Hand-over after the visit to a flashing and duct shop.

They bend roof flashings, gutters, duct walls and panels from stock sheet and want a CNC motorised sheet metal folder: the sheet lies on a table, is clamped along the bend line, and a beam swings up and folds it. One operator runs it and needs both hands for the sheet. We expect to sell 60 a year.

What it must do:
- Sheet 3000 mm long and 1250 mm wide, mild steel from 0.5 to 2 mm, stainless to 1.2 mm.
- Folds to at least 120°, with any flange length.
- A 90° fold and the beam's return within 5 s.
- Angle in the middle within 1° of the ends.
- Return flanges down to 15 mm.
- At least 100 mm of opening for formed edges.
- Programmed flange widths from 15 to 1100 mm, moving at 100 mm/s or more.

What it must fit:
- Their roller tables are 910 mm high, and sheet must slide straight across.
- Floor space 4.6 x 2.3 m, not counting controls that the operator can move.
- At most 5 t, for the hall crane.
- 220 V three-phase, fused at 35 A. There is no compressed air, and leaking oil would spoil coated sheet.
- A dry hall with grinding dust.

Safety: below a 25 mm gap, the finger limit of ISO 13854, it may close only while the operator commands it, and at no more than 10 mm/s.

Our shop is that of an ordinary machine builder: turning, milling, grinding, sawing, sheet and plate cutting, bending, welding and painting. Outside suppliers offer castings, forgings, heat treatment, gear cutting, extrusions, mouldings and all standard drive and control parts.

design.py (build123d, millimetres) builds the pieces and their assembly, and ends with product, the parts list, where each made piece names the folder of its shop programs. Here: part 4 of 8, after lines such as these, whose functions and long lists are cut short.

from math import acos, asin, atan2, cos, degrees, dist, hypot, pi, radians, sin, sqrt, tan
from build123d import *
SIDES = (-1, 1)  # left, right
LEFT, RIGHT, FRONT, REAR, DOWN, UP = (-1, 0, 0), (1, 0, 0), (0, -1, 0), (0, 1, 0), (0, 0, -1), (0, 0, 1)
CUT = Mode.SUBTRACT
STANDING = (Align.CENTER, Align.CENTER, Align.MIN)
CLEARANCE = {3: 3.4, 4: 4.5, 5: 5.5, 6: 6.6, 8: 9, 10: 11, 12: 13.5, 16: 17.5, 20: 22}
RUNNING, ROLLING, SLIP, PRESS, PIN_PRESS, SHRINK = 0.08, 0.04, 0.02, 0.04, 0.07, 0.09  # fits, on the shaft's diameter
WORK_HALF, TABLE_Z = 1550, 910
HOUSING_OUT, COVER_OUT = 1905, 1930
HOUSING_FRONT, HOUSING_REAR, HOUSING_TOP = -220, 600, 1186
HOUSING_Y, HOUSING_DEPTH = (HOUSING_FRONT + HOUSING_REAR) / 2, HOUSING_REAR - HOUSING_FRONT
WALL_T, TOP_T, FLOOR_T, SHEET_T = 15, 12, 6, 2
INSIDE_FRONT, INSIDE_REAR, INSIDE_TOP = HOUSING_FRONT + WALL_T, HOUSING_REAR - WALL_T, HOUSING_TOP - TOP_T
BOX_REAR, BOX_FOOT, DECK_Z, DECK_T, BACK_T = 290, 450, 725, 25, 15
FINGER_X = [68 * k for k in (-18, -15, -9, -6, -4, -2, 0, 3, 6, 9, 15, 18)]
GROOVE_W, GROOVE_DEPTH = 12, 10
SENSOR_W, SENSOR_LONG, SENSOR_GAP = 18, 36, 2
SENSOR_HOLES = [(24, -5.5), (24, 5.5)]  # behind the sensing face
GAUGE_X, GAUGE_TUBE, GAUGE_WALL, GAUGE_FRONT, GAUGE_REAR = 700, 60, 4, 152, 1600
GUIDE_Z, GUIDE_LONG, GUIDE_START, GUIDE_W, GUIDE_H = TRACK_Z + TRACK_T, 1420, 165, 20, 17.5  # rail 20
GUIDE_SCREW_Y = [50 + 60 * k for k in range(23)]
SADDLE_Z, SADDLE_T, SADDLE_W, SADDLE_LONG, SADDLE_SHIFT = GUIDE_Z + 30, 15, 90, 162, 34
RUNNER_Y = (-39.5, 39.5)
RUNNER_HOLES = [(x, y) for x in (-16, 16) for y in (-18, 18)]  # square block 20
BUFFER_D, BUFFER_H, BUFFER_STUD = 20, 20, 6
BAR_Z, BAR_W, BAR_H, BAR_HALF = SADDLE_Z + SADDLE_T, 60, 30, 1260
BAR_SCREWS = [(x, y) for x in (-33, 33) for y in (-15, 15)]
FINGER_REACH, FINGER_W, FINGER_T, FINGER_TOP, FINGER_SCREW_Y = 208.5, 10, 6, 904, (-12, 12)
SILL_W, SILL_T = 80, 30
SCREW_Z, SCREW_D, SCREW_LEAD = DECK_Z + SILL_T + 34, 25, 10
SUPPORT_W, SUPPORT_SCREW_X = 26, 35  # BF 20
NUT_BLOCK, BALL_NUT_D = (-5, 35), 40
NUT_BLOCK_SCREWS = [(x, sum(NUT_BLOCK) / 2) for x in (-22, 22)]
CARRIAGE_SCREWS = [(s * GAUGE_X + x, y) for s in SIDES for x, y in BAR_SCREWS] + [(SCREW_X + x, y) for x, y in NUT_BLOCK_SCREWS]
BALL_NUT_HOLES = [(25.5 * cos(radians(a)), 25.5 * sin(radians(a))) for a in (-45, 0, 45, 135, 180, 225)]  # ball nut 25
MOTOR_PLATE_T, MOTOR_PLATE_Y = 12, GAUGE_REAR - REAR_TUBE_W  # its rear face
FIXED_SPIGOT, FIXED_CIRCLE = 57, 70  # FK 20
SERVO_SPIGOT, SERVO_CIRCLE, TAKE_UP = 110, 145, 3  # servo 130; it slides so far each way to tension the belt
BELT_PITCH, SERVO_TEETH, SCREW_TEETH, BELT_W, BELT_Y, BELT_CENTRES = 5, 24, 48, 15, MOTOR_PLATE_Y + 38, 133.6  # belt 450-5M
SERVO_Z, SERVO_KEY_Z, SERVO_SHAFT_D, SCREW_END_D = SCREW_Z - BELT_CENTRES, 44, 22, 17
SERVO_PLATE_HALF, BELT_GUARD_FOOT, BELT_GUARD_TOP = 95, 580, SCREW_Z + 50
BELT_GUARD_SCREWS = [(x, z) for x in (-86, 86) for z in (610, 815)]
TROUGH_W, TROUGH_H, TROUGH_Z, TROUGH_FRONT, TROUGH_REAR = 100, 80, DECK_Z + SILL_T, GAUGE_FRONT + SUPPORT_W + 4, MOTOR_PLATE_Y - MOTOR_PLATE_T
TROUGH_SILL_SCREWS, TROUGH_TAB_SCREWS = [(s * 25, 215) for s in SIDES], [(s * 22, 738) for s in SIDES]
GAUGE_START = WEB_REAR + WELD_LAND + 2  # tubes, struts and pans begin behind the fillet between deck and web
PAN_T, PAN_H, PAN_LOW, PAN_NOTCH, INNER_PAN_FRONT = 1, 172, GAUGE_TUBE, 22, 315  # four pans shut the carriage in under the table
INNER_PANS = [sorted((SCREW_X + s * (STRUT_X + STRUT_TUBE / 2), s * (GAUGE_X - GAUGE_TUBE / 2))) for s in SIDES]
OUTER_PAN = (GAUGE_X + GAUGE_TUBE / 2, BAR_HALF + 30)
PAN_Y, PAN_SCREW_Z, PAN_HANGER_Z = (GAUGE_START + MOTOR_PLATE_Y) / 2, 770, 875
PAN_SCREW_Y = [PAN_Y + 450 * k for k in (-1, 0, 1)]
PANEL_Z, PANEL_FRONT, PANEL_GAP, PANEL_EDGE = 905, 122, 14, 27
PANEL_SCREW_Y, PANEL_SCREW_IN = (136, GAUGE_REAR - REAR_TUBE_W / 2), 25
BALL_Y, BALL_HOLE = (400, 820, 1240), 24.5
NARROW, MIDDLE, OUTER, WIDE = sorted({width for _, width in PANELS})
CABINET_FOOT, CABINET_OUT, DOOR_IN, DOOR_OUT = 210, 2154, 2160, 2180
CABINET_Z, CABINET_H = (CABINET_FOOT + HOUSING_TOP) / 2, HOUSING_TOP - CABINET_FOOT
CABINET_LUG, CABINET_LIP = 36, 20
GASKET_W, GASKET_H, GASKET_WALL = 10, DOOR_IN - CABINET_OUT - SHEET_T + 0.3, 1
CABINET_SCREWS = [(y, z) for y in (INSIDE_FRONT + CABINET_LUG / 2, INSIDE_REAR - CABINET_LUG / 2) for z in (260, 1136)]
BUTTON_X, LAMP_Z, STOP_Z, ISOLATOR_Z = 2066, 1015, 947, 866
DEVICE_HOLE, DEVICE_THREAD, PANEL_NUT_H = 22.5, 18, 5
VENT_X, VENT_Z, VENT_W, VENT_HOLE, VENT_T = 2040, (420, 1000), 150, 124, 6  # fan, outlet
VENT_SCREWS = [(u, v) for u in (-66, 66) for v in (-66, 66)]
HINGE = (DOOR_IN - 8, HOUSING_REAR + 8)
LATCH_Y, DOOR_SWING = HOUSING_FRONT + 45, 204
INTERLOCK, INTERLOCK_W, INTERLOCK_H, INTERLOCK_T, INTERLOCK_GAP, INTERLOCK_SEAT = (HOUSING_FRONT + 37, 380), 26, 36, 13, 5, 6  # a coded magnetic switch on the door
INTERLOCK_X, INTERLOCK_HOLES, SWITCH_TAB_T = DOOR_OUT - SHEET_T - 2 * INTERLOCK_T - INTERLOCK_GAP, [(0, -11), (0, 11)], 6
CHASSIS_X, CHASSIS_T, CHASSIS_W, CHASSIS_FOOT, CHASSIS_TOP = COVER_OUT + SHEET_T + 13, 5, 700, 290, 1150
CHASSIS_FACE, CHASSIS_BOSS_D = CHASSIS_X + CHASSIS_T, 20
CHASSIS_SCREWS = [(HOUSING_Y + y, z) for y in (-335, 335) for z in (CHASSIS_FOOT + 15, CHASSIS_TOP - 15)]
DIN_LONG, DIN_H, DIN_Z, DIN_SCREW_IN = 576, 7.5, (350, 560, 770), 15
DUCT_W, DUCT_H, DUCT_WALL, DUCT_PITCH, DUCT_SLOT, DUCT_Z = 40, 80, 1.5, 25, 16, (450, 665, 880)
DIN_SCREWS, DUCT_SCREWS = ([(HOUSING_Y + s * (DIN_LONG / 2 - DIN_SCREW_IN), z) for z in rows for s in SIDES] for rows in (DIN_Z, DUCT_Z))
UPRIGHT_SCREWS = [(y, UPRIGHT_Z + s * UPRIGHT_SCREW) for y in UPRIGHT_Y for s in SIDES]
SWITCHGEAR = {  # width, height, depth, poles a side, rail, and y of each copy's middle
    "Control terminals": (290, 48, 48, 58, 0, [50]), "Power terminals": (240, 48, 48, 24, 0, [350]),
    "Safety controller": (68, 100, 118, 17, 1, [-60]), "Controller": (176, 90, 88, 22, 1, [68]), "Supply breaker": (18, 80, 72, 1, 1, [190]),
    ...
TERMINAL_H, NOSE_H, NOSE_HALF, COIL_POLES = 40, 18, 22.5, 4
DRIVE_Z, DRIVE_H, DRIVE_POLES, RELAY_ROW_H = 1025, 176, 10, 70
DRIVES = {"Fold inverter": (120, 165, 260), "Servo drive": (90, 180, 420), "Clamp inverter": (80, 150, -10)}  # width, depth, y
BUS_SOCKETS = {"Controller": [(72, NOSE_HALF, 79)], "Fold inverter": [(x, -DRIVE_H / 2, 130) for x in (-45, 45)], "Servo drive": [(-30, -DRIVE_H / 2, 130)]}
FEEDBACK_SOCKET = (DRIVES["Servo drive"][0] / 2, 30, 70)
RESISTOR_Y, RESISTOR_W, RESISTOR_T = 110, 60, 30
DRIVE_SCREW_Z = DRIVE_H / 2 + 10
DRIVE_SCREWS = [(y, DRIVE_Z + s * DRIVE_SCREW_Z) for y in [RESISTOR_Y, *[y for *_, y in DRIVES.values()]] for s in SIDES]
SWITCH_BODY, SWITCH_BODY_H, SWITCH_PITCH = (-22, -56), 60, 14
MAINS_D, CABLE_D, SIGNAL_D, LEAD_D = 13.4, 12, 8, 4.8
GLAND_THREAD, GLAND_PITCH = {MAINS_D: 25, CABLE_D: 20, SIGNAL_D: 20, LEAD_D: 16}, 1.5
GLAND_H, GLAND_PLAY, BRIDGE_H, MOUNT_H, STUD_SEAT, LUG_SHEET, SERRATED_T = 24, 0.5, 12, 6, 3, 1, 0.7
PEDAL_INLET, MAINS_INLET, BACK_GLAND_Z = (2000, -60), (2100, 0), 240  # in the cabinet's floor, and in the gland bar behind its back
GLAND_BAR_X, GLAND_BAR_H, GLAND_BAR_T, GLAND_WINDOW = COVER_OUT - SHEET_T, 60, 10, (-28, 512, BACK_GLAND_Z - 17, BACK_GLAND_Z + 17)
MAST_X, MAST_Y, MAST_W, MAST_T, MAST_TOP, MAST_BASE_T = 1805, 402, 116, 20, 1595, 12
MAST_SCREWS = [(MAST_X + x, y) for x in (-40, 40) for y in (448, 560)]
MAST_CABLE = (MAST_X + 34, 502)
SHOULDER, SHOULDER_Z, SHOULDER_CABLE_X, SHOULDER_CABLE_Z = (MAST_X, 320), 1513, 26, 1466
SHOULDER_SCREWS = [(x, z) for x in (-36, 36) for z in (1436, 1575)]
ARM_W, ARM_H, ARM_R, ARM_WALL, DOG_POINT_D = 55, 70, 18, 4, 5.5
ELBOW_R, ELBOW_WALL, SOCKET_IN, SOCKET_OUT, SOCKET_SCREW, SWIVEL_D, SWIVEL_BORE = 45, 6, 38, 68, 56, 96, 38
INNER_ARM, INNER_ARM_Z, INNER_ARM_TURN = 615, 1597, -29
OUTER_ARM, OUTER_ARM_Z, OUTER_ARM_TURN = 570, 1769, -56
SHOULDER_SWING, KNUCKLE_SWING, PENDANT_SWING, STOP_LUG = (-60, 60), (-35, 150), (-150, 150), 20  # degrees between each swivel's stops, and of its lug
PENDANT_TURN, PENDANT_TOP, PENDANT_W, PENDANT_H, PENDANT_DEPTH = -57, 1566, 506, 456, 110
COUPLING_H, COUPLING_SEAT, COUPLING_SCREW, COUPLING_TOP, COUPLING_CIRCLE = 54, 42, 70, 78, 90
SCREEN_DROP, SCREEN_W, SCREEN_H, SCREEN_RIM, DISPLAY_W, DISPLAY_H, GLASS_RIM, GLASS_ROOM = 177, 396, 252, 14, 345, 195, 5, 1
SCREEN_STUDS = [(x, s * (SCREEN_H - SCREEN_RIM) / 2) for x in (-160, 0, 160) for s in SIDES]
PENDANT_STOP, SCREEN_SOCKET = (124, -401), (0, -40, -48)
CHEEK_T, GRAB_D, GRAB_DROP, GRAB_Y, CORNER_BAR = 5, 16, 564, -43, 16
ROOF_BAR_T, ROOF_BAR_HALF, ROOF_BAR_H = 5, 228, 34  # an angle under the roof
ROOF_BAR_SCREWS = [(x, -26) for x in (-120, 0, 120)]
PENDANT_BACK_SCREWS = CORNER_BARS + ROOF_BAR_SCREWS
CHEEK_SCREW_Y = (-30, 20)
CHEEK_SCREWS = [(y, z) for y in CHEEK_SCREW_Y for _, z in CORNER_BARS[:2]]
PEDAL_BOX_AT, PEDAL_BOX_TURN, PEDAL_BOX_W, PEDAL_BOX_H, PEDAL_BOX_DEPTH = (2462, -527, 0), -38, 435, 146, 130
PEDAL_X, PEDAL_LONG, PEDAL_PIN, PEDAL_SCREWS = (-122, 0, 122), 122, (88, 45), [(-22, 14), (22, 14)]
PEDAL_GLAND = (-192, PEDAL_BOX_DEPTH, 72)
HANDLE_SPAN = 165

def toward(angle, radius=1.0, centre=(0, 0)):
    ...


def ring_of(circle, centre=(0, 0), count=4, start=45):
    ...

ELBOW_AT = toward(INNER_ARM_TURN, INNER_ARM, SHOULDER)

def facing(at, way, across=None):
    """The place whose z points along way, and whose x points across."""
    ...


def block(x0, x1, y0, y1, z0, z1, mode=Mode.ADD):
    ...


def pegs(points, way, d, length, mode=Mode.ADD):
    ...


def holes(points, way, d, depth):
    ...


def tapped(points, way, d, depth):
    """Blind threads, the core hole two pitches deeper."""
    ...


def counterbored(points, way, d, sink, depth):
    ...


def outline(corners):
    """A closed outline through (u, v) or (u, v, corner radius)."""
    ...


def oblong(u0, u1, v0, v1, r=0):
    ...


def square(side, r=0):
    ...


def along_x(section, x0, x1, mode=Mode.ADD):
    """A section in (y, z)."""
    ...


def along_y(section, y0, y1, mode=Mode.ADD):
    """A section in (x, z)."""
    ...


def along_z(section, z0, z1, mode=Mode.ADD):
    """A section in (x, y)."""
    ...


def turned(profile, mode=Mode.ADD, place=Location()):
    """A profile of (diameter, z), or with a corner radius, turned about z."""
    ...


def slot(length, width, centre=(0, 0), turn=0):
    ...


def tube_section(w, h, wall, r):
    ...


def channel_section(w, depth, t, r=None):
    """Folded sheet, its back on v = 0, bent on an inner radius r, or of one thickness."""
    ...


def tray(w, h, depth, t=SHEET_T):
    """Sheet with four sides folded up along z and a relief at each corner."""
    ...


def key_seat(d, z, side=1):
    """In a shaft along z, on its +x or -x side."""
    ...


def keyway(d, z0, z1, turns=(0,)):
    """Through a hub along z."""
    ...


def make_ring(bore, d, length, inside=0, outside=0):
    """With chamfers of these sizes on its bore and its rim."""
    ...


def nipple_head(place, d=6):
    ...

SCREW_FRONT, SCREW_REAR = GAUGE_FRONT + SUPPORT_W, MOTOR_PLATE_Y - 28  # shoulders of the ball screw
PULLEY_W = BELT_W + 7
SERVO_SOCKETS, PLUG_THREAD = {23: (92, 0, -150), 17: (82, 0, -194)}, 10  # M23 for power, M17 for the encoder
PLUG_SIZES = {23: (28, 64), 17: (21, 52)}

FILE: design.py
def make_sensor_tab():
    with BuildPart() as part:
        block(0, 5, -12, 12, DECK_Z + SILL_T, SADDLE_Z - 16)
        holes([(0, v, SADDLE_Z - SENSOR_GAP - u) for u, v in SENSOR_HOLES], RIGHT, 3, 5)
    return part.part


def guide_section(play=0):
    side = GUIDE_W / 2 + play
    half = [(side, 0), (side, 6), (side - 3, 9), (side - 3, 11.5), (side, 14.5), (side, GUIDE_H + play)]
    return outline(half + [(-x, z) for x, z in reversed(half)])


def make_guide_rail():  # rail 20
    with BuildPart() as part:
        along_y(guide_section(), 0, GUIDE_LONG)
        holes([(0, y, 0) for y in GUIDE_SCREW_Y], UP, 6, GUIDE_H)
        holes([(0, y, GUIDE_H) for y in GUIDE_SCREW_Y], DOWN, 9.5, 8.5)
    return part.part


def make_guide_block():  # square block 20
    top = SADDLE_Z - GUIDE_Z
    with BuildPart() as part:
        block(-22, 22, -25.25, 25.25, 4.6, top)
        block(-21.5, 21.5, -38.75, 38.75, 4.6, top - 1)
        along_y(guide_section(0.04), -40, 40, CUT)
        nipple_head(facing((0, 38.75, top - 7), REAR))
        holes([(*p, top) for p in RUNNER_HOLES], DOWN, 5, 8)
    return part.part


def make_gauge_saddle():
    """From the middle of the finger bar."""
    with BuildPart() as part:
        block(-SADDLE_W / 2, SADDLE_W / 2, SADDLE_SHIFT - SADDLE_LONG / 2, SADDLE_SHIFT + SADDLE_LONG / 2, 0, SADDLE_T)
        counterbored([(x, SADDLE_SHIFT + at + y, SADDLE_T) for at in RUNNER_Y for x, y in RUNNER_HOLES], DOWN, 5, 6, SADDLE_T)
        holes([(*p, 0) for p in BAR_SCREWS], UP, 8, SADDLE_T)
        for s in SIDES:
            tapped([(0, SADDLE_SHIFT + s * SADDLE_LONG / 2, SADDLE_T / 2)], (0, -s, 0), BUFFER_STUD, 14)
    return part.part


def make_finger_bar():
    with BuildPart() as part:
        block(-BAR_HALF, BAR_HALF, -BAR_W / 2, BAR_W / 2, 0, BAR_H)
        counterbored([(*p, BAR_H) for p in CARRIAGE_SCREWS], DOWN, 8, 9, BAR_H)
        tapped([(x, y, BAR_H) for x in FINGER_X for y in FINGER_SCREW_Y], DOWN, 5, 16)
    return part.part


def make_gauge_finger():
    """A spring finger: its nose runs in the lower blade's groove, and the upper blade can press it down into it."""
    root, leaf, nose, tip = BAR_Z + BAR_H, TABLE_Z - 0.5, TABLE_Z + 5, -FINGER_REACH
    with BuildPart() as part:
        along_x(outline([(-22, root), (22, root), (22, leaf), (tip + 40, leaf), (tip + 6, nose), (tip, nose), (tip, nose - GROOVE_DEPTH + 0.5), (tip + 60, leaf - FINGER_T),
                         (-22, leaf - FINGER_T, 8)]), -FINGER_W / 2, FINGER_W / 2)
        block(-FINGER_W, FINGER_W, -17, 22, FINGER_TOP, nose, CUT)
        holes([(0, y, root) for y in FINGER_SCREW_Y], UP, CLEARANCE[5], FINGER_TOP - root)
    return part.part


def make_nut_block():  # nut housing 25
    top = BAR_Z - SCREW_Z
    with BuildPart() as part:
        block(-35, 35, *NUT_BLOCK, -26, top)
        holes([(0, NUT_BLOCK[0], 0)], REAR, BALL_NUT_D, NUT_BLOCK[1] - NUT_BLOCK[0])
        tapped([(x, NUT_BLOCK[1], z) for x, z in BALL_NUT_HOLES], FRONT, 6, 15)
        tapped([(*p, top) for p in NUT_BLOCK_SCREWS], DOWN, 8, 18)
    return part.part


def make_ball_nut():  # ball nut 25
    with BuildPart() as part:
        turned([(SCREW_D + 0.1, -50), (BALL_NUT_D - SLIP, -50), (BALL_NUT_D - SLIP, 0), (62, 0), (62, 12), (SCREW_D + 0.1, 12)])
        block(-31, 31, -24, 24, -50, 12, Mode.INTERSECT)
        holes([(*p, 0) for p in BALL_NUT_HOLES], UP, CLEARANCE[6], 12)
        pegs([(*toward(-22.5, 30), 6)], (*toward(-22.5), 0), 8, 11)  # an elbow nipple, its head upward behind the finger bar
        nipple_head(facing((*toward(-22.5, 37), 6), FRONT))
    return part.part


def make_ball_screw():  # screw end 20
    front, seat, end = GAUGE_FRONT + 3, BELT_Y - PULLEY_W / 2, BELT_Y + PULLEY_W / 2 + 1
    with BuildPart() as part:
        turned([(0, front), (20, front), (20, SCREW_FRONT), (SCREW_D, SCREW_FRONT), (SCREW_D, SCREW_REAR), (20, SCREW_REAR), (20, seat), (SCREW_END_D - SLIP, seat), (SCREW_END_D - SLIP, end), (0, end)])
        key_seat(SCREW_END_D, BELT_Y)
    return part.part


def make_screw_support():  # BF 20
    foot = DECK_Z + SILL_T - SCREW_Z
    with BuildPart() as part:
        along_y(outline([(-44, foot), (44, foot), (44, 16), (26, 16), (26, 26), (-26, 26), (-26, 16), (-44, 16)]), 0, SUPPORT_W)
        holes([(0, 0, 0)], REAR, 28.1, SUPPORT_W)
        holes([(0, 6, 0)], REAR, 34.1, SUPPORT_W - 12)
        holes([(s * SUPPORT_SCREW_X, SUPPORT_W / 2, foot) for s in SIDES], UP, CLEARANCE[8], 60)
    return part.part


def make_screw_support_ring():
    with BuildPart() as part:
        turned([(20, 4), (28, 4), (28, 6.05), (34, 6.05), (34, SUPPORT_W - 6.05), (28, SUPPORT_W - 6.05), (28, SUPPORT_W), (20, SUPPORT_W)])
    return part.part


def make_screw_bearing():  # FK 20
    with BuildPart() as part:
        turned([(32.1, -30), (FIXED_SPIGOT - SLIP, -30), (FIXED_SPIGOT - SLIP, 0), (85, 0), (85, 22), (32.1, 22), (32.1, 8), (40.1, 8), (40.1, -20), (32.1, -20)])
        block(-34, 34, -34, 34, -30, 22, Mode.INTERSECT)
        counterbored([(*p, 22) for p in ring_of(FIXED_CIRCLE)], DOWN, 6, 7, 22)
    return part.part


def make_screw_bearing_ring():
    """The inner rings of the angular-contact pair, with their spacers and lock nut."""
    front, rear = SCREW_REAR - MOTOR_PLATE_Y, BELT_Y - PULLEY_W / 2 - MOTOR_PLATE_Y
    with BuildPart() as part:
        turned([(20, front), (32, front), (32, -19.95), (40, -19.95), (40, 7.95), (32, 7.95), (32, rear), (20, rear)])
    return part.part


def make_gauge_servo():  # servo 130
    with BuildPart() as part:
        along_z(oblong(-65, 65, -65, 65, 8), -14, 0)
        along_z(outline([p for k in range(4) for p in (toward(90 * k - 18, 68), toward(90 * k + 18, 68))]), -175, -14)
        turned([(0, -213), (90, -213, 6), (90, -175), (0, -175)])
        pegs([(0, 0, 0)], UP, SERVO_SPIGOT - SLIP, 6)
        for d, mouth in SERVO_SOCKETS.items():
            turned([(0, 0), (d, 0), (d, PLUG_THREAD), (26, PLUG_THREAD), (26, 52), (0, 52)], place=facing(mouth, LEFT))
        holes([(*p, -14) for p in ring_of(SERVO_CIRCLE)], UP, 9, 14)
        holes([(0, 0, 6)], DOWN, 25.1, 66)
    return part.part


def make_servo_plug(thread):
    """From the socket's mouth: coupling nut, body and cable clamp."""
    d, long = PLUG_SIZES[thread]
    with BuildPart() as part:
        turned([(0, 0), (thread, 0), (thread, -PLUG_THREAD), (d, -PLUG_THREAD), (d, 10), (d - 3, 12), (d - 3, long - 14), (d - 1, long - 14), (d - 1, long - 3), (d - 7, long), (0, long)])
    return part.part


def make_gauge_servo_shaft():
    with BuildPart() as part:
        turned([(0, -59.9), (25, -59.9), (25, 7), (SERVO_SHAFT_D - SLIP, 7), (SERVO_SHAFT_D - SLIP, 58), (0, 58)])
        key_seat(SERVO_SHAFT_D, SERVO_KEY_Z)
    return part.part


def pulley_d(teeth):
    return BELT_PITCH * teeth / pi - 1.14


def make_pulley(teeth, bore):
    """A flanged 5M timing pulley, keyed, with a set screw opposite the key."""
    d, inner, outer = pulley_d(teeth), PULLEY_W / 2 - 2, PULLEY_W / 2
    with BuildPart() as part:
        turned([(bore, -outer), (d + 6, -outer), (d + 6, -inner), (d, -inner), (d, inner), (d + 6, inner), (d + 6, outer), (bore, outer)])
        with PolarLocations(d / 2 - 0.6, teeth):
            Cylinder(1.5, 2 * inner, mode=CUT)
        keyway(bore, -outer, outer)
        holes([(0, 0, 0)], LEFT, 4, d)
    return part.part


def make_gauge_belt():
    def loop(over):
        big, small = pulley_d(SCREW_TEETH) / 2 + over, pulley_d(SERVO_TEETH) / 2 + over
        lean, low = degrees(asin((big - small) / BELT_CENTRES)), (0, -BELT_CENTRES)
        with BuildSketch() as sketch:
            with BuildLine():
                top = CenterArc((0, 0), big, -lean, 180 + 2 * lean)
                bottom = CenterArc(low, small, 180 + lean, 180 - 2 * lean)
                Line(top @ 1, bottom @ 0)
                Line(bottom @ 1, top @ 0)
            make_face()
        return sketch.sketch

    with BuildPart() as part:
        along_y(loop(1.7), -BELT_W / 2, BELT_W / 2)
        along_y(loop(0), -BELT_W / 2, BELT_W / 2, CUT)
    return part.part


def make_belt_guard():
    t, half, deep, relief = SHEET_T, 68, 60, 2 * SHEET_T + 1
    ear = [(half, 3 * t), (half, t, t), (SERVO_PLATE_HALF, t), (SERVO_PLATE_HALF, 0), (half - t, 0, 2 * t), (half - t, 3 * t)]
    with BuildPart() as part:
        add(facing((0, deep, (BELT_GUARD_FOOT + BELT_GUARD_TOP) / 2), FRONT) * tray(2 * half, BELT_GUARD_TOP - BELT_GUARD_FOOT, deep - relief))
        for s in SIDES:
            along_z(outline([(s * p[0], *p[1:]) for p in ear]), BELT_GUARD_FOOT, BELT_GUARD_TOP)
        holes([(x, 0, z) for x, z in BELT_GUARD_SCREWS], REAR, CLEARANCE[5], t)
    return part.part


def make_screw_trough():
    """It keeps hands from the ball screw and catches its grease; the rear end hangs by a tab."""
    t, rear, tab = SHEET_T, TROUGH_REAR, TROUGH_W / 2 - 3 * SHEET_T
    with BuildPart() as part:
        along_y(channel_section(TROUGH_W, TROUGH_H, t), TROUGH_FRONT, rear - 2 * t - 1)
        along_x(outline([(rear - 3 * t, t), (rear, t, 2 * t), (rear, -27), (rear - t, -27), (rear - t, 0, t), (rear - 3 * t, 0)]), -tab, tab)
        holes([(*p, 0) for p in TROUGH_SILL_SCREWS], UP, CLEARANCE[5], t)
        holes([(x, rear, z - TROUGH_Z) for x, z in TROUGH_TAB_SCREWS], FRONT, CLEARANCE[5], t)
    return part.part


def gauge_pan(span, front, low_sides):
    """From the middle of the pans' length. Where it is screwed to the frame its side is low, for the saddle to pass; its rear hangs on the table's tube."""
    wide, rear = span[1] - span[0], MOTOR_PLATE_Y - PAN_Y
    add(Pos(0, (front + MOTOR_PLATE_Y) / 2 - PAN_Y, 0) * tray(wide, MOTOR_PLATE_Y - front, PAN_H, PAN_T))
    for s in low_sides:
        block(s * wide / 2, s * (wide / 2 - PAN_NOTCH), -rear, rear, PAN_LOW, PAN_H, CUT)
        holes([(s * wide / 2, y - PAN_Y, PAN_SCREW_Z - DECK_Z) for y in PAN_SCREW_Y], (-s, 0, 0), CLEARANCE[4], PAN_T)
    holes([(0, rear, PAN_HANGER_Z - DECK_Z)], FRONT, CLEARANCE[4], 2 * rear)


def inner_pan(span):
    """The finger bar passes over its low front, which stands just behind the lower beam's deck."""
    with BuildPart() as part:
        gauge_pan(span, INNER_PAN_FRONT, SIDES)
        block(-GAUGE_X, GAUGE_X, INNER_PAN_FRONT - PAN_Y, 0, PAN_LOW, PAN_H, CUT)
    return part.part


def make_left_inner_pan():
    return inner_pan(INNER_PANS[0])


def make_right_inner_pan():
    return inner_pan(INNER_PANS[1])


def make_outer_pan():
    with BuildPart() as part:
        gauge_pan(OUTER_PAN, GAUGE_START, SIDES[:1])
    return part.part


def make_table_panel(width):
    """Stainless sheet between two fingers' slots, its sides folded down."""
    t, half = SHEET_T, width / 2
    with BuildPart() as part:
        along_y(Pos(0, t) * Rot(0, 0, 180) * channel_section(width, PANEL_EDGE, t), GAUGE_START + 3, MOTOR_PLATE_Y - 5)
        block(2 * t + 1 - half, half - 2 * t - 1, PANEL_FRONT, GAUGE_REAR, 0, t)
        holes([(s * (half - PANEL_SCREW_IN), y, 0) for s in SIDES for y in PANEL_SCREW_Y], UP, CLEARANCE[5], t)
        holes([(0, y, 0) for y in BALL_Y], UP, BALL_HOLE, t)
    return part.part


def make_narrow_table_panel():
    return make_table_panel(NARROW)


def make_middle_table_panel():
    return make_table_panel(MIDDLE)


def make_outer_table_panel():
    return make_table_panel(OUTER)


def make_wide_table_panel():
    return make_table_panel(WIDE)


def make_ball_transfer():
    """Six spring claws open under the sheet."""
    with BuildPart() as part:
        turned([(21, -13), (22, -13), (BALL_HOLE + 1.2, -SHEET_T), (BALL_HOLE + 0.2, -SHEET_T)])
        with PolarLocations(12, 6):
            Box(8, 6, 30, mode=CUT)
        turned([(0, -14), (22, -14, 1), (22, -SHEET_T), (24, -SHEET_T), (24, 0), (31, 0), (29, 1), (0, 1)])
        with Locations((0, 0, TABLE_Z - PANEL_Z - SHEET_T - 7.5)):
            Sphere(7.5)
    return part.part


# ---------------------------------------------------------------- Electrical cabinet


def device_hole(x, y, z):
    """22 hole through a sheet that faces the front, with its notch against turning."""
    holes([(x, y, z)], REAR, DEVICE_HOLE, SHEET_T)
    block(x - 1.6, x + 1.6, y, y + SHEET_T, z, z + 24.2 - DEVICE_HOLE / 2, CUT)


def make_cabinet_body():
    """Its back lies on x = 0."""
    with BuildPart() as part:
        add(facing((0, HOUSING_Y, CABINET_Z), RIGHT) * tray(HOUSING_DEPTH, CABINET_H, CABINET_OUT - COVER_OUT))
        holes([(0, *p) for p in CABINET_SCREWS], RIGHT, CLEARANCE[10], SHEET_T)
        along_x(oblong(*GLAND_WINDOW, 8), 0, SHEET_T, CUT)
        for z in (LAMP_Z, STOP_Z, ISOLATOR_Z):
            device_hole(BUTTON_X - COVER_OUT, HOUSING_FRONT, z)
        for z in VENT_Z:
            along_y(Pos(VENT_X - COVER_OUT, z) * square(VENT_HOLE, 2), HOUSING_REAR - SHEET_T, HOUSING_REAR, CUT)
            holes([(VENT_X - COVER_OUT + u, HOUSING_REAR, z + v) for u, v in VENT_SCREWS], FRONT, CLEARANCE[4], SHEET_T)
        for (x, y), cable in ((PEDAL_INLET, CABLE_D), (MAINS_INLET, MAINS_D)):
            holes([(x - COVER_OUT, y, CABINET_FOOT)], UP, GLAND_THREAD[cable] + GLAND_PLAY, SHEET_T)
    return part.part


def cabinet_rim(wide, inset=0):
    """A band round the cabinet's opening."""
    y, z = HOUSING_DEPTH / 2 - inset, CABINET_H / 2 - inset
    return oblong(-y, y, -z, z) - oblong(wide - y, y - wide, wide - z, z - wide, 3 + inset)


def make_cabinet_frame():
    """One on the cabinet and one on its door; the gasket lies between them."""
    with BuildPart() as part:
        along_x(cabinet_rim(CABINET_LIP), 0, SHEET_T)
    return part.part


def make_door_gasket():
    """A hollow, vented strip 4.3 high, as the shut door flattens it."""
    with BuildPart() as part:
        along_x(cabinet_rim(GASKET_W), 0, GASKET_H)
        along_x(cabinet_rim(GASKET_W - 2 * GASKET_WALL, GASKET_WALL), GASKET_WALL, GASKET_H - GASKET_WALL, CUT)
        holes([(GASKET_H / 2, 0, -CABINET_H / 2)], UP, 2, GASKET_W / 2)
    return part.part


def make_cabinet_door():
    with BuildPart() as part:
        add(facing((0, 0, 0), LEFT) * tray(HOUSING_DEPTH, CABINET_H, DOOR_OUT - DOOR_IN - SHEET_T))
        holes([(0, LATCH_Y - HOUSING_Y, 0)], LEFT, DEVICE_HOLE, SHEET_T)
        holes([(0, INTERLOCK[0] + y - HOUSING_Y, INTERLOCK[1] + z - CABINET_Z) for y, z in INTERLOCK_HOLES], LEFT, CLEARANCE[4], SHEET_T)
    return part.part


def make_hinge_pin_half():
    with BuildPart() as part:
        turned([(0, -40), (14, -40, 6), (14, 0), (8, 0), (8, 24), (0, 24)])
        block(-32, -3, HOUSING_REAR - HINGE[1], -3, -34, -2)
    return part.part


def make_hinge_socket_half():
    with BuildPart() as part:
        turned([(8.1, 0.05), (14, 0.05), (14, 40, 6), (0, 40), (0, 25), (8.1, 25)])
        along_z(outline([(4.5, -3), (4.5, -6), (DOOR_IN - HINGE[0], HOUSING_REAR - HINGE[1]), (24, HOUSING_REAR - HINGE[1]), (24, -6), (12, -3)]), 2, 34)
    return part.part


def make_door_lock():
    with BuildPart() as part:
        turned([(12.1, -DEVICE_THREAD), (22, -DEVICE_THREAD), (22, 0), (28, 0), (26, 4), (17.1, 4), (17.1, -6), (12.1, -6)])
    return part.part


def make_door_lock_spindle():
    """A quarter turn of its square swings the tongue from behind the cabinet's frame."""
    grip = CABINET_OUT - DOOR_OUT
    with BuildPart() as part:
        turned([(0, grip), (16, grip), (16, -18.05), (12, -18.05), (12, -5.95), (17, -5.95), (17, -3), (0, -3)])
        block(-4, 4, -4, 4, grip - 4, 3.5)
    return part.part


def make_door_lock_tongue():
    grip = CABINET_OUT - DOOR_OUT
    with BuildPart() as part:
        along_z(slot(46, 18, (14, 0)), grip - 4, grip)
        block(-4, 4, -4, 4, grip - 4, grip, CUT)
        for s in SIDES:  # ramps that draw the door onto its gasket
            along_x(outline([(s, grip), (s * 9, grip), (s * 9, grip - 3.2)]), 12, 40, CUT)
    return part.part


def make_switch_tab():
    """Welded inside the cabinet's front wall; the door switch lies on z = 0."""
    wall, end, half = HOUSING_FRONT + SHEET_T - INTERLOCK[0], INTERLOCK_W / 2 + 2, INTERLOCK_H / 2 + 2
    with BuildPart() as part:
        along_z(outline([(wall, -half), (end, -half, 3), (end, half, 3), (wall, half)]), -SWITCH_TAB_T, 0)
        holes([(*p, 0) for p in INTERLOCK_HOLES], DOWN, 4, SWITCH_TAB_T)
    return part.part


def interlock_body():
    along_z(oblong(-INTERLOCK_W / 2, INTERLOCK_W / 2, -INTERLOCK_H / 2, INTERLOCK_H / 2, 2), 0, INTERLOCK_T)


def make_door_switch():
    with BuildPart() as part:
        interlock_body()
        counterbored([(*p, INTERLOCK_T) for p in INTERLOCK_HOLES], DOWN, 4, INTERLOCK_T - INTERLOCK_SEAT, INTERLOCK_T)
    return part.part


def make_door_magnet():
    with BuildPart() as part:
        interlock_body()
        holes([(*p, 0) for p in INTERLOCK_HOLES], UP, 4, 8)
    return part.part


def make_vent(deep):
    """A louvred filter on the wall at z = 0; the deep one holds the fan."""
    with BuildPart() as part:
        along_z(square(VENT_W, 5), 0, VENT_T)
        along_z(square(VENT_HOLE - 1, 3), -deep, 0)
        holes([(0, 0, -10)], DOWN, VENT_HOLE - 8, deep)
        with GridLocations(0, 12, 1, 8):
            Box(VENT_HOLE - 16, 6, 22, mode=CUT)
        holes([(*p, 0) for p in VENT_SCREWS], UP, CLEARANCE[4], VENT_T)
    return part.part


def make_chassis_boss():
    return make_ring(8, CHASSIS_BOSS_D, CHASSIS_X - COVER_OUT - SHEET_T)

def make_chassis_plate():
    with BuildPart() as part:
        along_x(oblong(HOUSING_Y - CHASSIS_W / 2, HOUSING_Y + CHASSIS_W / 2, CHASSIS_FOOT, CHASSIS_TOP, 5), 0, CHASSIS_T)
        holes([(0, *p) for p in CHASSIS_SCREWS], RIGHT, CLEARANCE[8], CHASSIS_T)
        holes([(0, *p) for p in DIN_SCREWS + DUCT_SCREWS + UPRIGHT_SCREWS + DRIVE_SCREWS], RIGHT, 5, CHASSIS_T)
    return part.part


def din_section():
    half = [(13.5, 0), (13.5, DIN_H - 1), (17.5, DIN_H - 1), (17.5, DIN_H)]
    return outline(half + [(-u, v) for u, v in reversed(half)])


def make_din_rail():  # DIN rail 35 x 7.5
    with BuildPart() as part:
        along_x(din_section(), -DIN_LONG / 2, DIN_LONG / 2)
        block(-DIN_LONG / 2, DIN_LONG / 2, -12.5, 12.5, 1, DIN_H, CUT)
        holes([(y - HOUSING_Y, 0, 0) for y, _ in DIN_SCREWS[:2]], UP, CLEARANCE[5], 1)
    return part.part


def make_duct(long, screw, junctions=()):
    """Its fingers are grooved for the lid, and broken out where another duct meets it."""
    half = DUCT_W / 2
    with BuildPart() as part:
        block(-long / 2, long / 2, -half, half, 0, DUCT_H)
        block(-long / 2, long / 2, DUCT_WALL - half, half - DUCT_WALL, DUCT_WALL, DUCT_H, CUT)
        for s in SIDES:
            block(-long / 2, long / 2, s * half, s * (half - 0.6), DUCT_H - 5, DUCT_H - 2.5, CUT)
        with Locations((0, 0, 8)), GridLocations(DUCT_PITCH, 0, int(long // DUCT_PITCH), 1):
            Box(DUCT_SLOT, DUCT_W, DUCT_H, align=STANDING, mode=CUT)
        for x in junctions:
            block(x - half, x + half, 0, half, DUCT_WALL, DUCT_H, CUT)
        holes([(s * screw, 0, 0) for s in SIDES], UP, CLEARANCE[5], DUCT_WALL)
    return part.part


def make_duct_lid(long):
    wall = DUCT_W / 2
    half = [(wall + 1.2, 1.2), (wall + 1.2, -4.5), (wall, -4.5), (wall - 0.5, -2.5), (wall, -2.5), (wall, 0)]
    with BuildPart() as part:
        along_x(outline(half + [(-u, v) for u, v in reversed(half)]), -long / 2, long / 2)
    return part.part


def pole(wide, poles, n):
    """From a unit's middle to its n-th terminal."""
    return (n - 0.5) * wide / poles - wide / 2


def terminal_row(wide, poles, edge, height):
    holes([(pole(wide, poles, n + 1), edge, height) for n in range(poles)], (0, -edge, 0), min(7, round(0.7 * wide / poles)), 8)


def socket(at, way, wide, high, deep):
    with Locations(facing(at, way)):
        Box(wide, high, deep, align=STANDING, mode=CUT)


def bus_sockets(name):  # RJ45
    for at in BUS_SOCKETS.get(name, ()):
        socket(at, (0, -at[1], 0), 12, 6.8, 13)


def terminal_height(deep):
    return min(TERMINAL_H, deep - NOSE_H - 12)


def make_rail_unit(name):
    """Switchgear that clips over the rail, with a row of terminals on each shoulder; a contactor has those of its coil and break contact under its nose."""
    wide, high, deep, poles, *_ = SWITCHGEAR[name]
    half = [(high / 2, 2), (high / 2, deep - NOSE_H), (NOSE_HALF, deep - NOSE_H), (NOSE_HALF, deep)]
    with BuildPart() as part:
        along_x(outline(half + [(-u, v) for u, v in reversed(half)]), -wide / 2, wide / 2)
        along_x(din_section(), -wide / 2, wide / 2, CUT)
        for s in SIDES:
            terminal_row(wide, poles, s * high / 2, terminal_height(deep))
        if "contactor" in name:
            terminal_row(wide, COIL_POLES, -NOSE_HALF, deep - NOSE_H / 2)
        if "breaker" in name:
            block(3 - wide / 2, wide / 2 - 3, 2, 10, deep, deep + 8)
        bus_sockets(name)
    return part.part


def hanging_plate(wide):
    block(-wide / 2, wide / 2, -DRIVE_SCREW_Z - 8, DRIVE_SCREW_Z + 8, 0, 3)
    holes([(0, s * DRIVE_SCREW_Z, 0) for s in SIDES], UP, CLEARANCE[5], 3)


def make_motor_drive(name):
    """An inverter or servo drive on its finned sink, hung by two screws."""
    wide, deep, _ = DRIVES[name]
    with BuildPart() as part:
        hanging_plate(wide)
        along_y(oblong(-wide / 2, wide / 2, TERMINAL_H - 8, deep, 2), -DRIVE_H / 2, DRIVE_H / 2)
        with GridLocations(10, 0, wide // 10, 1):
            Box(2.5, DRIVE_H, TERMINAL_H - 8, align=STANDING)
        block(-25, 25, 10, 70, deep, deep + 6)
        for height in (TERMINAL_H, RELAY_ROW_H):
            terminal_row(wide, DRIVE_POLES, -DRIVE_H / 2, height)
        bus_sockets(name)
        if name == "Servo drive":
            socket(FEEDBACK_SOCKET, LEFT, 17, 7, 6)  # D-sub 9
    return part.part


def make_braking_resistor():
    with BuildPart() as part:
        hanging_plate(RESISTOR_W)
        along_y(outline([(-RESISTOR_W / 2, 3), (RESISTOR_W / 2, 3), (RESISTOR_W / 2 - 6, RESISTOR_T), (6 - RESISTOR_W / 2, RESISTOR_T)]), -DRIVE_H / 2, DRIVE_H / 2)
        holes([(pole(RESISTOR_W, DRIVE_POLES, n), -DRIVE_H / 2, RESISTOR_T / 2) for n in (2, 3)], REAR, 4, 8)  # its thermostat's terminals
    return part.part


DEVICE_BACK, DEVICE_PITCH = -48, 4.5
DEVICE_BARREL = [(0, DEVICE_BACK), (20, DEVICE_BACK), (20, -DEVICE_THREAD), (22, -DEVICE_THREAD), (22, 0)]  # 22 device


def device_terminals(poles):
    holes([(pole(poles * DEVICE_PITCH, poles, n + 1), 0, DEVICE_BACK) for n in range(poles)], UP, 3, 8)


def make_reset_switch():
    with BuildPart() as part:
        turned([*DEVICE_BARREL, (30, 0), (30, 5), (16.1, 5), (16.1, -12), (0, -12)])
        device_terminals(4)
    return part.part


def make_reset_button():
    """Its lens is the lamp that shows the control voltage."""
    with BuildPart() as part:
        turned([(0, -9), (16, -9), (16, 8), (28, 8), (28, 15, 5), (0, 15)])
    return part.part


def make_stop_switch():
    with BuildPart() as part:
        turned([*DEVICE_BARREL, (54, 0), (54, 1.5), (30, 1.5), (30, 12), (16.1, 12), (16.1, -12), (0, -12)])
        device_terminals(4)
    return part.part


def make_stop_button():
    with BuildPart() as part:
        turned([(0, -8), (16, -8), (16, 16), (30, 16), (40, 22), (40, 32, 5), (0, 34)])
    return part.part


def make_isolator():
    with BuildPart() as part:
        turned([*DEVICE_BARREL, (0, 0)])
        along_z(oblong(-27, 27, -34, 34, 22), 0, 6)
        holes([(0, 0, 6)], DOWN, 10.1, 30)
    return part.part


def make_isolator_block():
    """The three poles; they clip on the operator's barrel."""
    with BuildPart() as part:
        along_z(oblong(-24, 24, -SWITCH_BODY_H / 2, SWITCH_BODY_H / 2, 2), SWITCH_BODY[1], SWITCH_BODY[0])
        holes([(0, 0, 0)], DOWN, 20, -DEVICE_BACK)
        for s in SIDES:
            terminal_row(3 * SWITCH_PITCH, 3, s * SWITCH_BODY_H / 2, sum(SWITCH_BODY) / 2)
    return part.part


def make_isolator_knob():
    with BuildPart() as part:
        turned([(0, -23.9), (10, -23.9), (10, 6.1), (52, 6.1), (50, 16, 2), (0, 16)])
        along_z(slot(60, 14, turn=90), 6.1, 32)
    return part.part


# ---------------------------------------------------------------- Pendant and its arm


def make_mast_plate():
    with BuildPart() as part:
        block(-MAST_W / 2, MAST_W / 2, 0, MAST_T, HOUSING_TOP + MAST_BASE_T, MAST_TOP)
        holes([(x, 0, z) for x, z in SHOULDER_SCREWS], REAR, CLEARANCE[8], MAST_T)
        holes([(SHOULDER_CABLE_X, 0, SHOULDER_CABLE_Z)], REAR, 20, MAST_T)
    return part.part


def make_mast_rib():
    foot = HOUSING_TOP + MAST_BASE_T
    with BuildPart() as part:
        along_x(outline([(0, foot), (130, foot), (130, 1330, 400), (22, MAST_TOP - 10), (0, MAST_TOP - 10)]), -6, 6)
    return part.part


def make_mast_base():
    with BuildPart() as part:
        block(-MAST_W / 2 - 8, MAST_W / 2 + 8, MAST_Y - 10, INSIDE_REAR, 0, MAST_BASE_T)
        holes([(x - MAST_X, y, 0) for x, y in MAST_SCREWS], UP, CLEARANCE[10], MAST_BASE_T)
        holes([(MAST_CABLE[0] - MAST_X, MAST_CABLE[1], 0)], UP, 20, MAST_BASE_T)
    return part.part


def arm_section(over=0):
    """Across the arm's profile: u is its height, v its width."""
    return oblong(-ARM_H / 2 - over, ARM_H / 2 + over, -ARM_W / 2 - over, ARM_W / 2 + over, ARM_R + over)


def quarter_bend(rise, over, mode=Mode.ADD):
    """From the z axis, below or above the origin, round to +x."""
    centre = (ELBOW_R, 0, -rise * ELBOW_R)
    revolve(Pos(0, 0, centre[2]) * arm_section(over), Axis(centre, (0, rise, 0)), 90, mode=mode)


def arm_socket(place, back):
    """It takes the profile along the place's z, and a set screw from the back."""
    extrude(place * Pos(0, 0, ELBOW_R) * arm_section(ELBOW_WALL), SOCKET_OUT - ELBOW_R)
    extrude(place * Pos(0, 0, SOCKET_IN) * arm_section(0.1), SOCKET_OUT - SOCKET_IN, mode=CUT)
    holes([(place * Pos(0, 0, SOCKET_SCREW)).position], back, 8, ARM_W)


def elbow(rise, back):
    quarter_bend(rise, ELBOW_WALL)
    quarter_bend(rise, -ARM_WALL - 4, CUT)
    arm_socket(facing((0, 0, 0), RIGHT, UP), back)


def swivel_spigot(z, over=0, mode=Mode.ADD):
    """The hollow, collared journal of a swivel, down from z."""
    turned([(0, z), (60 + over, z), (60 + over, z - 22 + over / 2), (72 + over, z - 22 + over / 2), (72 + over, z - 30 - over / 2), (0, z - 30 - over / 2)], mode)


def swivel_stop(z, turn=0, swing=(0, 0), mode=Mode.ADD):
    """The lug on a swivel's journal, or the track in its socket that ends the lug's swing."""
    room = 0.5 * (mode == CUT)
    section = Rot(0, 0, turn + swing[0] - STOP_LUG / 2) * (Plane.XZ * oblong(28, 38 + room, z - 16 - room, z - 6 + room))
    revolve(section, Axis.Z, swing[1] - swing[0] + STOP_LUG, mode=mode)


def swivel_elbow(drop):
    """The upper, turning part of a swivel, drop above its parting."""
    elbow(1, REAR)
    turned([(0, 0.05 - drop), (SWIVEL_D, 0.05 - drop), (SWIVEL_D, -ELBOW_R - 6), (SWIVEL_D - 10, -ELBOW_R), (0, -ELBOW_R)])
    swivel_spigot(0.05 - drop)
    swivel_stop(-drop)
    holes([(0, 0, -ELBOW_R)], DOWN, SWIVEL_BORE, drop)


def make_shoulder_bracket():
    """From the swivel's parting; its back lies on the mast."""
    back, half, foot, chin, chin_r = MAST_Y - SHOULDER[1], 50, 1416 - SHOULDER_Z, -86, 40
    with BuildPart() as part:
        loft([Plane.XZ.offset(-y) * outline([(-half, 0), (-half, z, r), (half, z, r), (half, 0)]) for y, z, r in ((0, chin, chin_r), (back, foot, 3))])
        revolve(Plane.XZ * outline([(0, 0), (0, chin), (-half, chin, chin_r), (-half, 0)]), Axis.Z, 180)
        along_x(outline([(back, 0), (back, MAST_TOP - SHOULDER_Z), (back - 14, MAST_TOP - SHOULDER_Z), (back - 14, 50), (half + 2, 0)]), -half, half)
        block(6 - half, half - 6, half, back - 14, 0, 100, CUT)  # between its two ribs
        swivel_spigot(0.05, 0.1, CUT)
        swivel_stop(0, INNER_ARM_TURN, SHOULDER_SWING, CUT)
        holes([(0, 0, 0)], DOWN, SWIVEL_BORE, 58)
        holes([(0, 0, SHOULDER_CABLE_Z - SHOULDER_Z)], (SHOULDER_CABLE_X, back, 0), 24, 100)
        holes([(x, back, z - SHOULDER_Z) for x, z in SHOULDER_SCREWS], FRONT, 8, 12)
    return part.part


def make_shoulder_elbow():
    with BuildPart() as part:
        swivel_elbow(INNER_ARM_Z - SHOULDER_Z)
    return part.part


def make_lower_knuckle():
    rise = (OUTER_ARM_Z - INNER_ARM_Z) / 2
    with BuildPart() as part:
        elbow(-1, FRONT)
        turned([(0, ELBOW_R), (SWIVEL_D - 4, ELBOW_R), (SWIVEL_D, ELBOW_R + 2), (SWIVEL_D, rise), (0, rise)])
        swivel_spigot(rise + 0.05, 0.1, CUT)
        swivel_stop(rise, OUTER_ARM_TURN - INNER_ARM_TURN - 180, KNUCKLE_SWING, CUT)
        holes([(0, 0, ELBOW_R)], UP, SWIVEL_BORE, rise)
    return part.part


def make_upper_knuckle():
    with BuildPart() as part:
        swivel_elbow((OUTER_ARM_Z - INNER_ARM_Z) / 2)
    return part.part


def make_end_elbow():
    with BuildPart() as part:
        elbow(1, FRONT)
        arm_socket(facing((0, 0, 0), DOWN), FRONT)
    return part.part


def make_arm_tube(length, first=SOCKET_SCREW - SOCKET_IN):
    """At each end a set screw's dog point enters its wall."""
    with BuildPart() as part:
        along_z(tube_section(ARM_H, ARM_W, ARM_WALL, ARM_R), 0, length)
        holes([(0, -ARM_W / 2, z) for z in (first, length + SOCKET_IN - SOCKET_SCREW)], REAR, DOG_POINT_D + 0.5, ARM_WALL)
    return part.part


def make_inner_arm_tube():
    return make_arm_tube(INNER_ARM - 2 * SOCKET_IN)


def make_outer_arm_tube():
    return make_arm_tube(OUTER_ARM - 2 * SOCKET_IN)


def make_drop_tube():
    return make_arm_tube(OUTER_ARM_Z - SOCKET_IN - PENDANT_TOP - COUPLING_SEAT, COUPLING_SCREW - COUPLING_SEAT)


def make_pendant_coupling():
    """It is screwed on the pendant's roof, and turns on the socket's collar."""
    with BuildPart() as part:
        turned([(SWIVEL_BORE, 0), (106, 0), (106, COUPLING_H, 6), (92.1, COUPLING_H), (92.1, COUPLING_SEAT - 5.05), (SWIVEL_BORE, COUPLING_SEAT - 5.05)])
        swivel_spigot(COUPLING_SEAT - 5, 0.1, CUT)
        swivel_stop(COUPLING_SEAT - 5, OUTER_ARM_TURN - PENDANT_TURN, PENDANT_SWING, CUT)
        holes([(*p, 0) for p in ring_of(COUPLING_CIRCLE)], UP, 6, 16)
    return part.part


def make_coupling_socket():
    with BuildPart() as part:
        turned([(0, COUPLING_SEAT - 5), (92, COUPLING_SEAT - 5), (92, COUPLING_H + 4), (86, COUPLING_H + 9), (0, COUPLING_H + 9)])
        along_z(arm_section(ELBOW_WALL), COUPLING_H + 1, COUPLING_TOP)
        swivel_spigot(COUPLING_SEAT - 5)
        swivel_stop(COUPLING_SEAT - 5)
        along_z(arm_section(0.1), COUPLING_SEAT, COUPLING_TOP, CUT)
        holes([(0, 0, 0)], UP, SWIVEL_BORE, COUPLING_TOP)
        holes([(0, 0, COUPLING_SCREW)], REAR, 8, ARM_W)
    return part.part


def make_pendant_case():
    """From the middle of its roof; the screen looks toward -y."""
    front = -PENDANT_DEPTH / 2
    with BuildPart() as part:
        add(facing((0, front, -PENDANT_H / 2), REAR) * tray(PENDANT_W, PENDANT_H, PENDANT_DEPTH - SHEET_T))
        block(SCREEN_RIM - SCREEN_W / 2, SCREEN_W / 2 - SCREEN_RIM, front, 0, SCREEN_RIM - SCREEN_DROP - SCREEN_H / 2, SCREEN_H / 2 - SCREEN_DROP - SCREEN_RIM, CUT)
        device_hole(PENDANT_STOP[0], front, PENDANT_STOP[1])
        holes([(x, front, z - SCREEN_DROP) for x, z in SCREEN_STUDS], REAR, CLEARANCE[4], SHEET_T)
        holes([(0, 0, 0)], DOWN, SWIVEL_BORE + 6, SHEET_T)
        holes([(*p, 0) for p in ring_of(COUPLING_CIRCLE)], DOWN, CLEARANCE[6], SHEET_T)
        holes([(-PENDANT_W / 2, *p) for p in CHEEK_SCREWS], RIGHT, CLEARANCE[5], PENDANT_W)
    return part.part


def make_roof_bar():
    """Welded under the roof, it carries the coupling's screws and leads a push on the grab bar into the case's front and back."""
    t, top, rear = ROOF_BAR_T, -SHEET_T, PENDANT_DEPTH / 2 - SHEET_T
    front, foot = 2 * SHEET_T - PENDANT_DEPTH / 2, top - ROOF_BAR_H
    with BuildPart() as part:
        along_x(outline([(front, top), (rear, top, 2 * t + 2), (rear, foot), (rear - t, foot), (rear - t, top - t, t + 2), (front, top - t)]), -ROOF_BAR_HALF, ROOF_BAR_HALF)
        holes([(0, 0, top)], DOWN, SWIVEL_BORE + 6, t)
        holes([(*p, top) for p in ring_of(COUPLING_CIRCLE)], DOWN, CLEARANCE[6], t)
        holes([(x, rear, z) for x, z in ROOF_BAR_SCREWS], FRONT, 5, t)
    return part.part


def make_corner_bar():
    rear = PENDANT_DEPTH / 2 - SHEET_T
    with BuildPart() as part:
        block(-CORNER_BAR / 2, CORNER_BAR / 2, 8 - rear, rear, -CORNER_BAR / 2, CORNER_BAR / 2)
        holes([(-CORNER_BAR / 2, y, 0) for y in CHEEK_SCREW_Y], RIGHT, 5, CORNER_BAR)
        tapped([(0, rear, 0)], FRONT, 5, 12)
    return part.part


def make_pendant_back():
    with BuildPart() as part:
        along_y(oblong(-PENDANT_W / 2, PENDANT_W / 2, -PENDANT_H, 0, 2), 0, SHEET_T)
        holes([(x, 0, z) for x, z in PENDANT_BACK_SCREWS], REAR, CLEARANCE[5], SHEET_T)
    return part.part


def make_pendant_cheek():
    """It runs down past the case to carry the grab bar."""
    half, foot = PENDANT_DEPTH / 2, -GRAB_DROP - 18
    with BuildPart() as part:
        along_x(outline([(-half - 2, 2, 3), (half, 2, 3), (half, -PENDANT_H, 10), (GRAB_Y + 14, -PENDANT_H - 20, 20), (GRAB_Y + 14, foot, 12), (-half - 2, foot, 12)]), -CHEEK_T / 2, CHEEK_T / 2)
        holes([(-CHEEK_T / 2, *p) for p in [*CHEEK_SCREWS, (GRAB_Y, -GRAB_DROP)]], RIGHT, CLEARANCE[5], CHEEK_T)
    return part.part


def make_grab_bar():
    with BuildPart() as part:
        Cylinder(GRAB_D / 2, PENDANT_W)
        for s in SIDES:
            tapped([(0, 0, s * PENDANT_W / 2)], (0, 0, -s), 5, 15)
    return part.part


def screen_outline(inset):
    return oblong(inset - SCREEN_W / 2, SCREEN_W / 2 - inset, inset - SCREEN_H / 2, SCREEN_H / 2 - inset, 14 - inset)


def make_touch_panel():
    """15.6 inch, held in its cut-out by the studs behind its bezel."""
    w, h = SCREEN_W / 2, SCREEN_H / 2
    with BuildPart() as part:
        along_z(screen_outline(0), 0, 7)
        chamfer(part.faces().sort_by(Axis.Z)[-1].edges(), 2)
        block(SCREEN_RIM + 0.2 - w, w - SCREEN_RIM - 0.2, SCREEN_RIM + 0.2 - h, h - SCREEN_RIM - 0.2, SCREEN_SOCKET[2], 0)
        socket(SCREEN_SOCKET, UP, 16, 6, 6)  # for a pluggable terminal 3.81
        along_z(screen_outline(GLASS_RIM), 3, 7, CUT)
        pegs([(*p, 0) for p in SCREEN_STUDS], DOWN, 4, 10)
    return part.part


def make_touch_glass():
    with BuildPart() as part:
        along_z(screen_outline(GLASS_RIM + GLASS_ROOM), 3, 7)
        block(-DISPLAY_W / 2, DISPLAY_W / 2, -DISPLAY_H / 2, DISPLAY_H / 2, 6, 7, CUT)
    return part.part


# ---------------------------------------------------------------- Foot switch


def make_pedal_hood():
    with BuildPart() as part:
        add(facing((0, PEDAL_BOX_DEPTH, PEDAL_BOX_H / 2), FRONT) * tray(PEDAL_BOX_W, PEDAL_BOX_H, PEDAL_BOX_DEPTH))
        holes([(s * HANDLE_SPAN / 2, PEDAL_BOX_DEPTH / 2, PEDAL_BOX_H) for s in SIDES], DOWN, CLEARANCE[6], SHEET_T)
        holes([(at + x, PEDAL_BOX_DEPTH, SHEET_T + z) for at in PEDAL_X for x, z in PEDAL_SCREWS], FRONT, CLEARANCE[5], SHEET_T)
        holes([PEDAL_GLAND], FRONT, 20 + GLAND_PLAY, SHEET_T)
    return part.part


def make_carrying_handle():
    half, high = HANDLE_SPAN / 2, 56
    side = [(half + 13, 0), (half + 2, high - 6, 18), (0, high + 2, 400)]
    hollow = [(half - 10, 0), (half - 14, high - 18, 10), (0, high - 11, 400)]
    with BuildPart() as part:
        along_y(outline(side + [(-p[0], *p[1:]) for p in side[1::-1]]), -12, 12)
        along_y(outline(hollow + [(-p[0], *p[1:]) for p in hollow[1::-1]]), -12, 12, CUT)
        holes([(s * half, 0, 0) for s in SIDES], UP, 6, 14)
    return part.part


def make_pedal_base():
    with BuildPart() as part:
        along_z(oblong(-41, 41, 0, 104, 6), 0, 9)
        along_x(outline([(8, 9), (8, 26), (76, 36), (80, 54), (98, 54), (98, 9)]), -34, 34)
        holes([(-34, *PEDAL_PIN)], RIGHT, 6.1, 68)
        block(-34, 34, 98, PEDAL_LONG, 3, 26)
        holes([(x, PEDAL_LONG, z) for x, z in PEDAL_SCREWS], FRONT, 5, 11)
    return part.part


def make_pedal():
    with BuildPart() as part:
        along_x(outline([(0, 36), (0, 48, 4), (30, 50), (60, 70, 20), (104, 72, 6), (104, 36)]), -39, 39)
        along_x(outline([(3, 36), (3, 45), (31, 47), (61, 66), (104, 68), (104, 36)]), -34.2, 34.2, CUT)
        pegs([(-35, *PEDAL_PIN)], RIGHT, 6, 70)
    return part.part


# ---------------------------------------------------------------- Places

INNER_ARM_AT = Location((*SHOULDER, INNER_ARM_Z), (0, 0, INNER_ARM_TURN))
OUTER_ARM_AT = Location((*ELBOW_AT, OUTER_ARM_Z), (0, 0, OUTER_ARM_TURN))
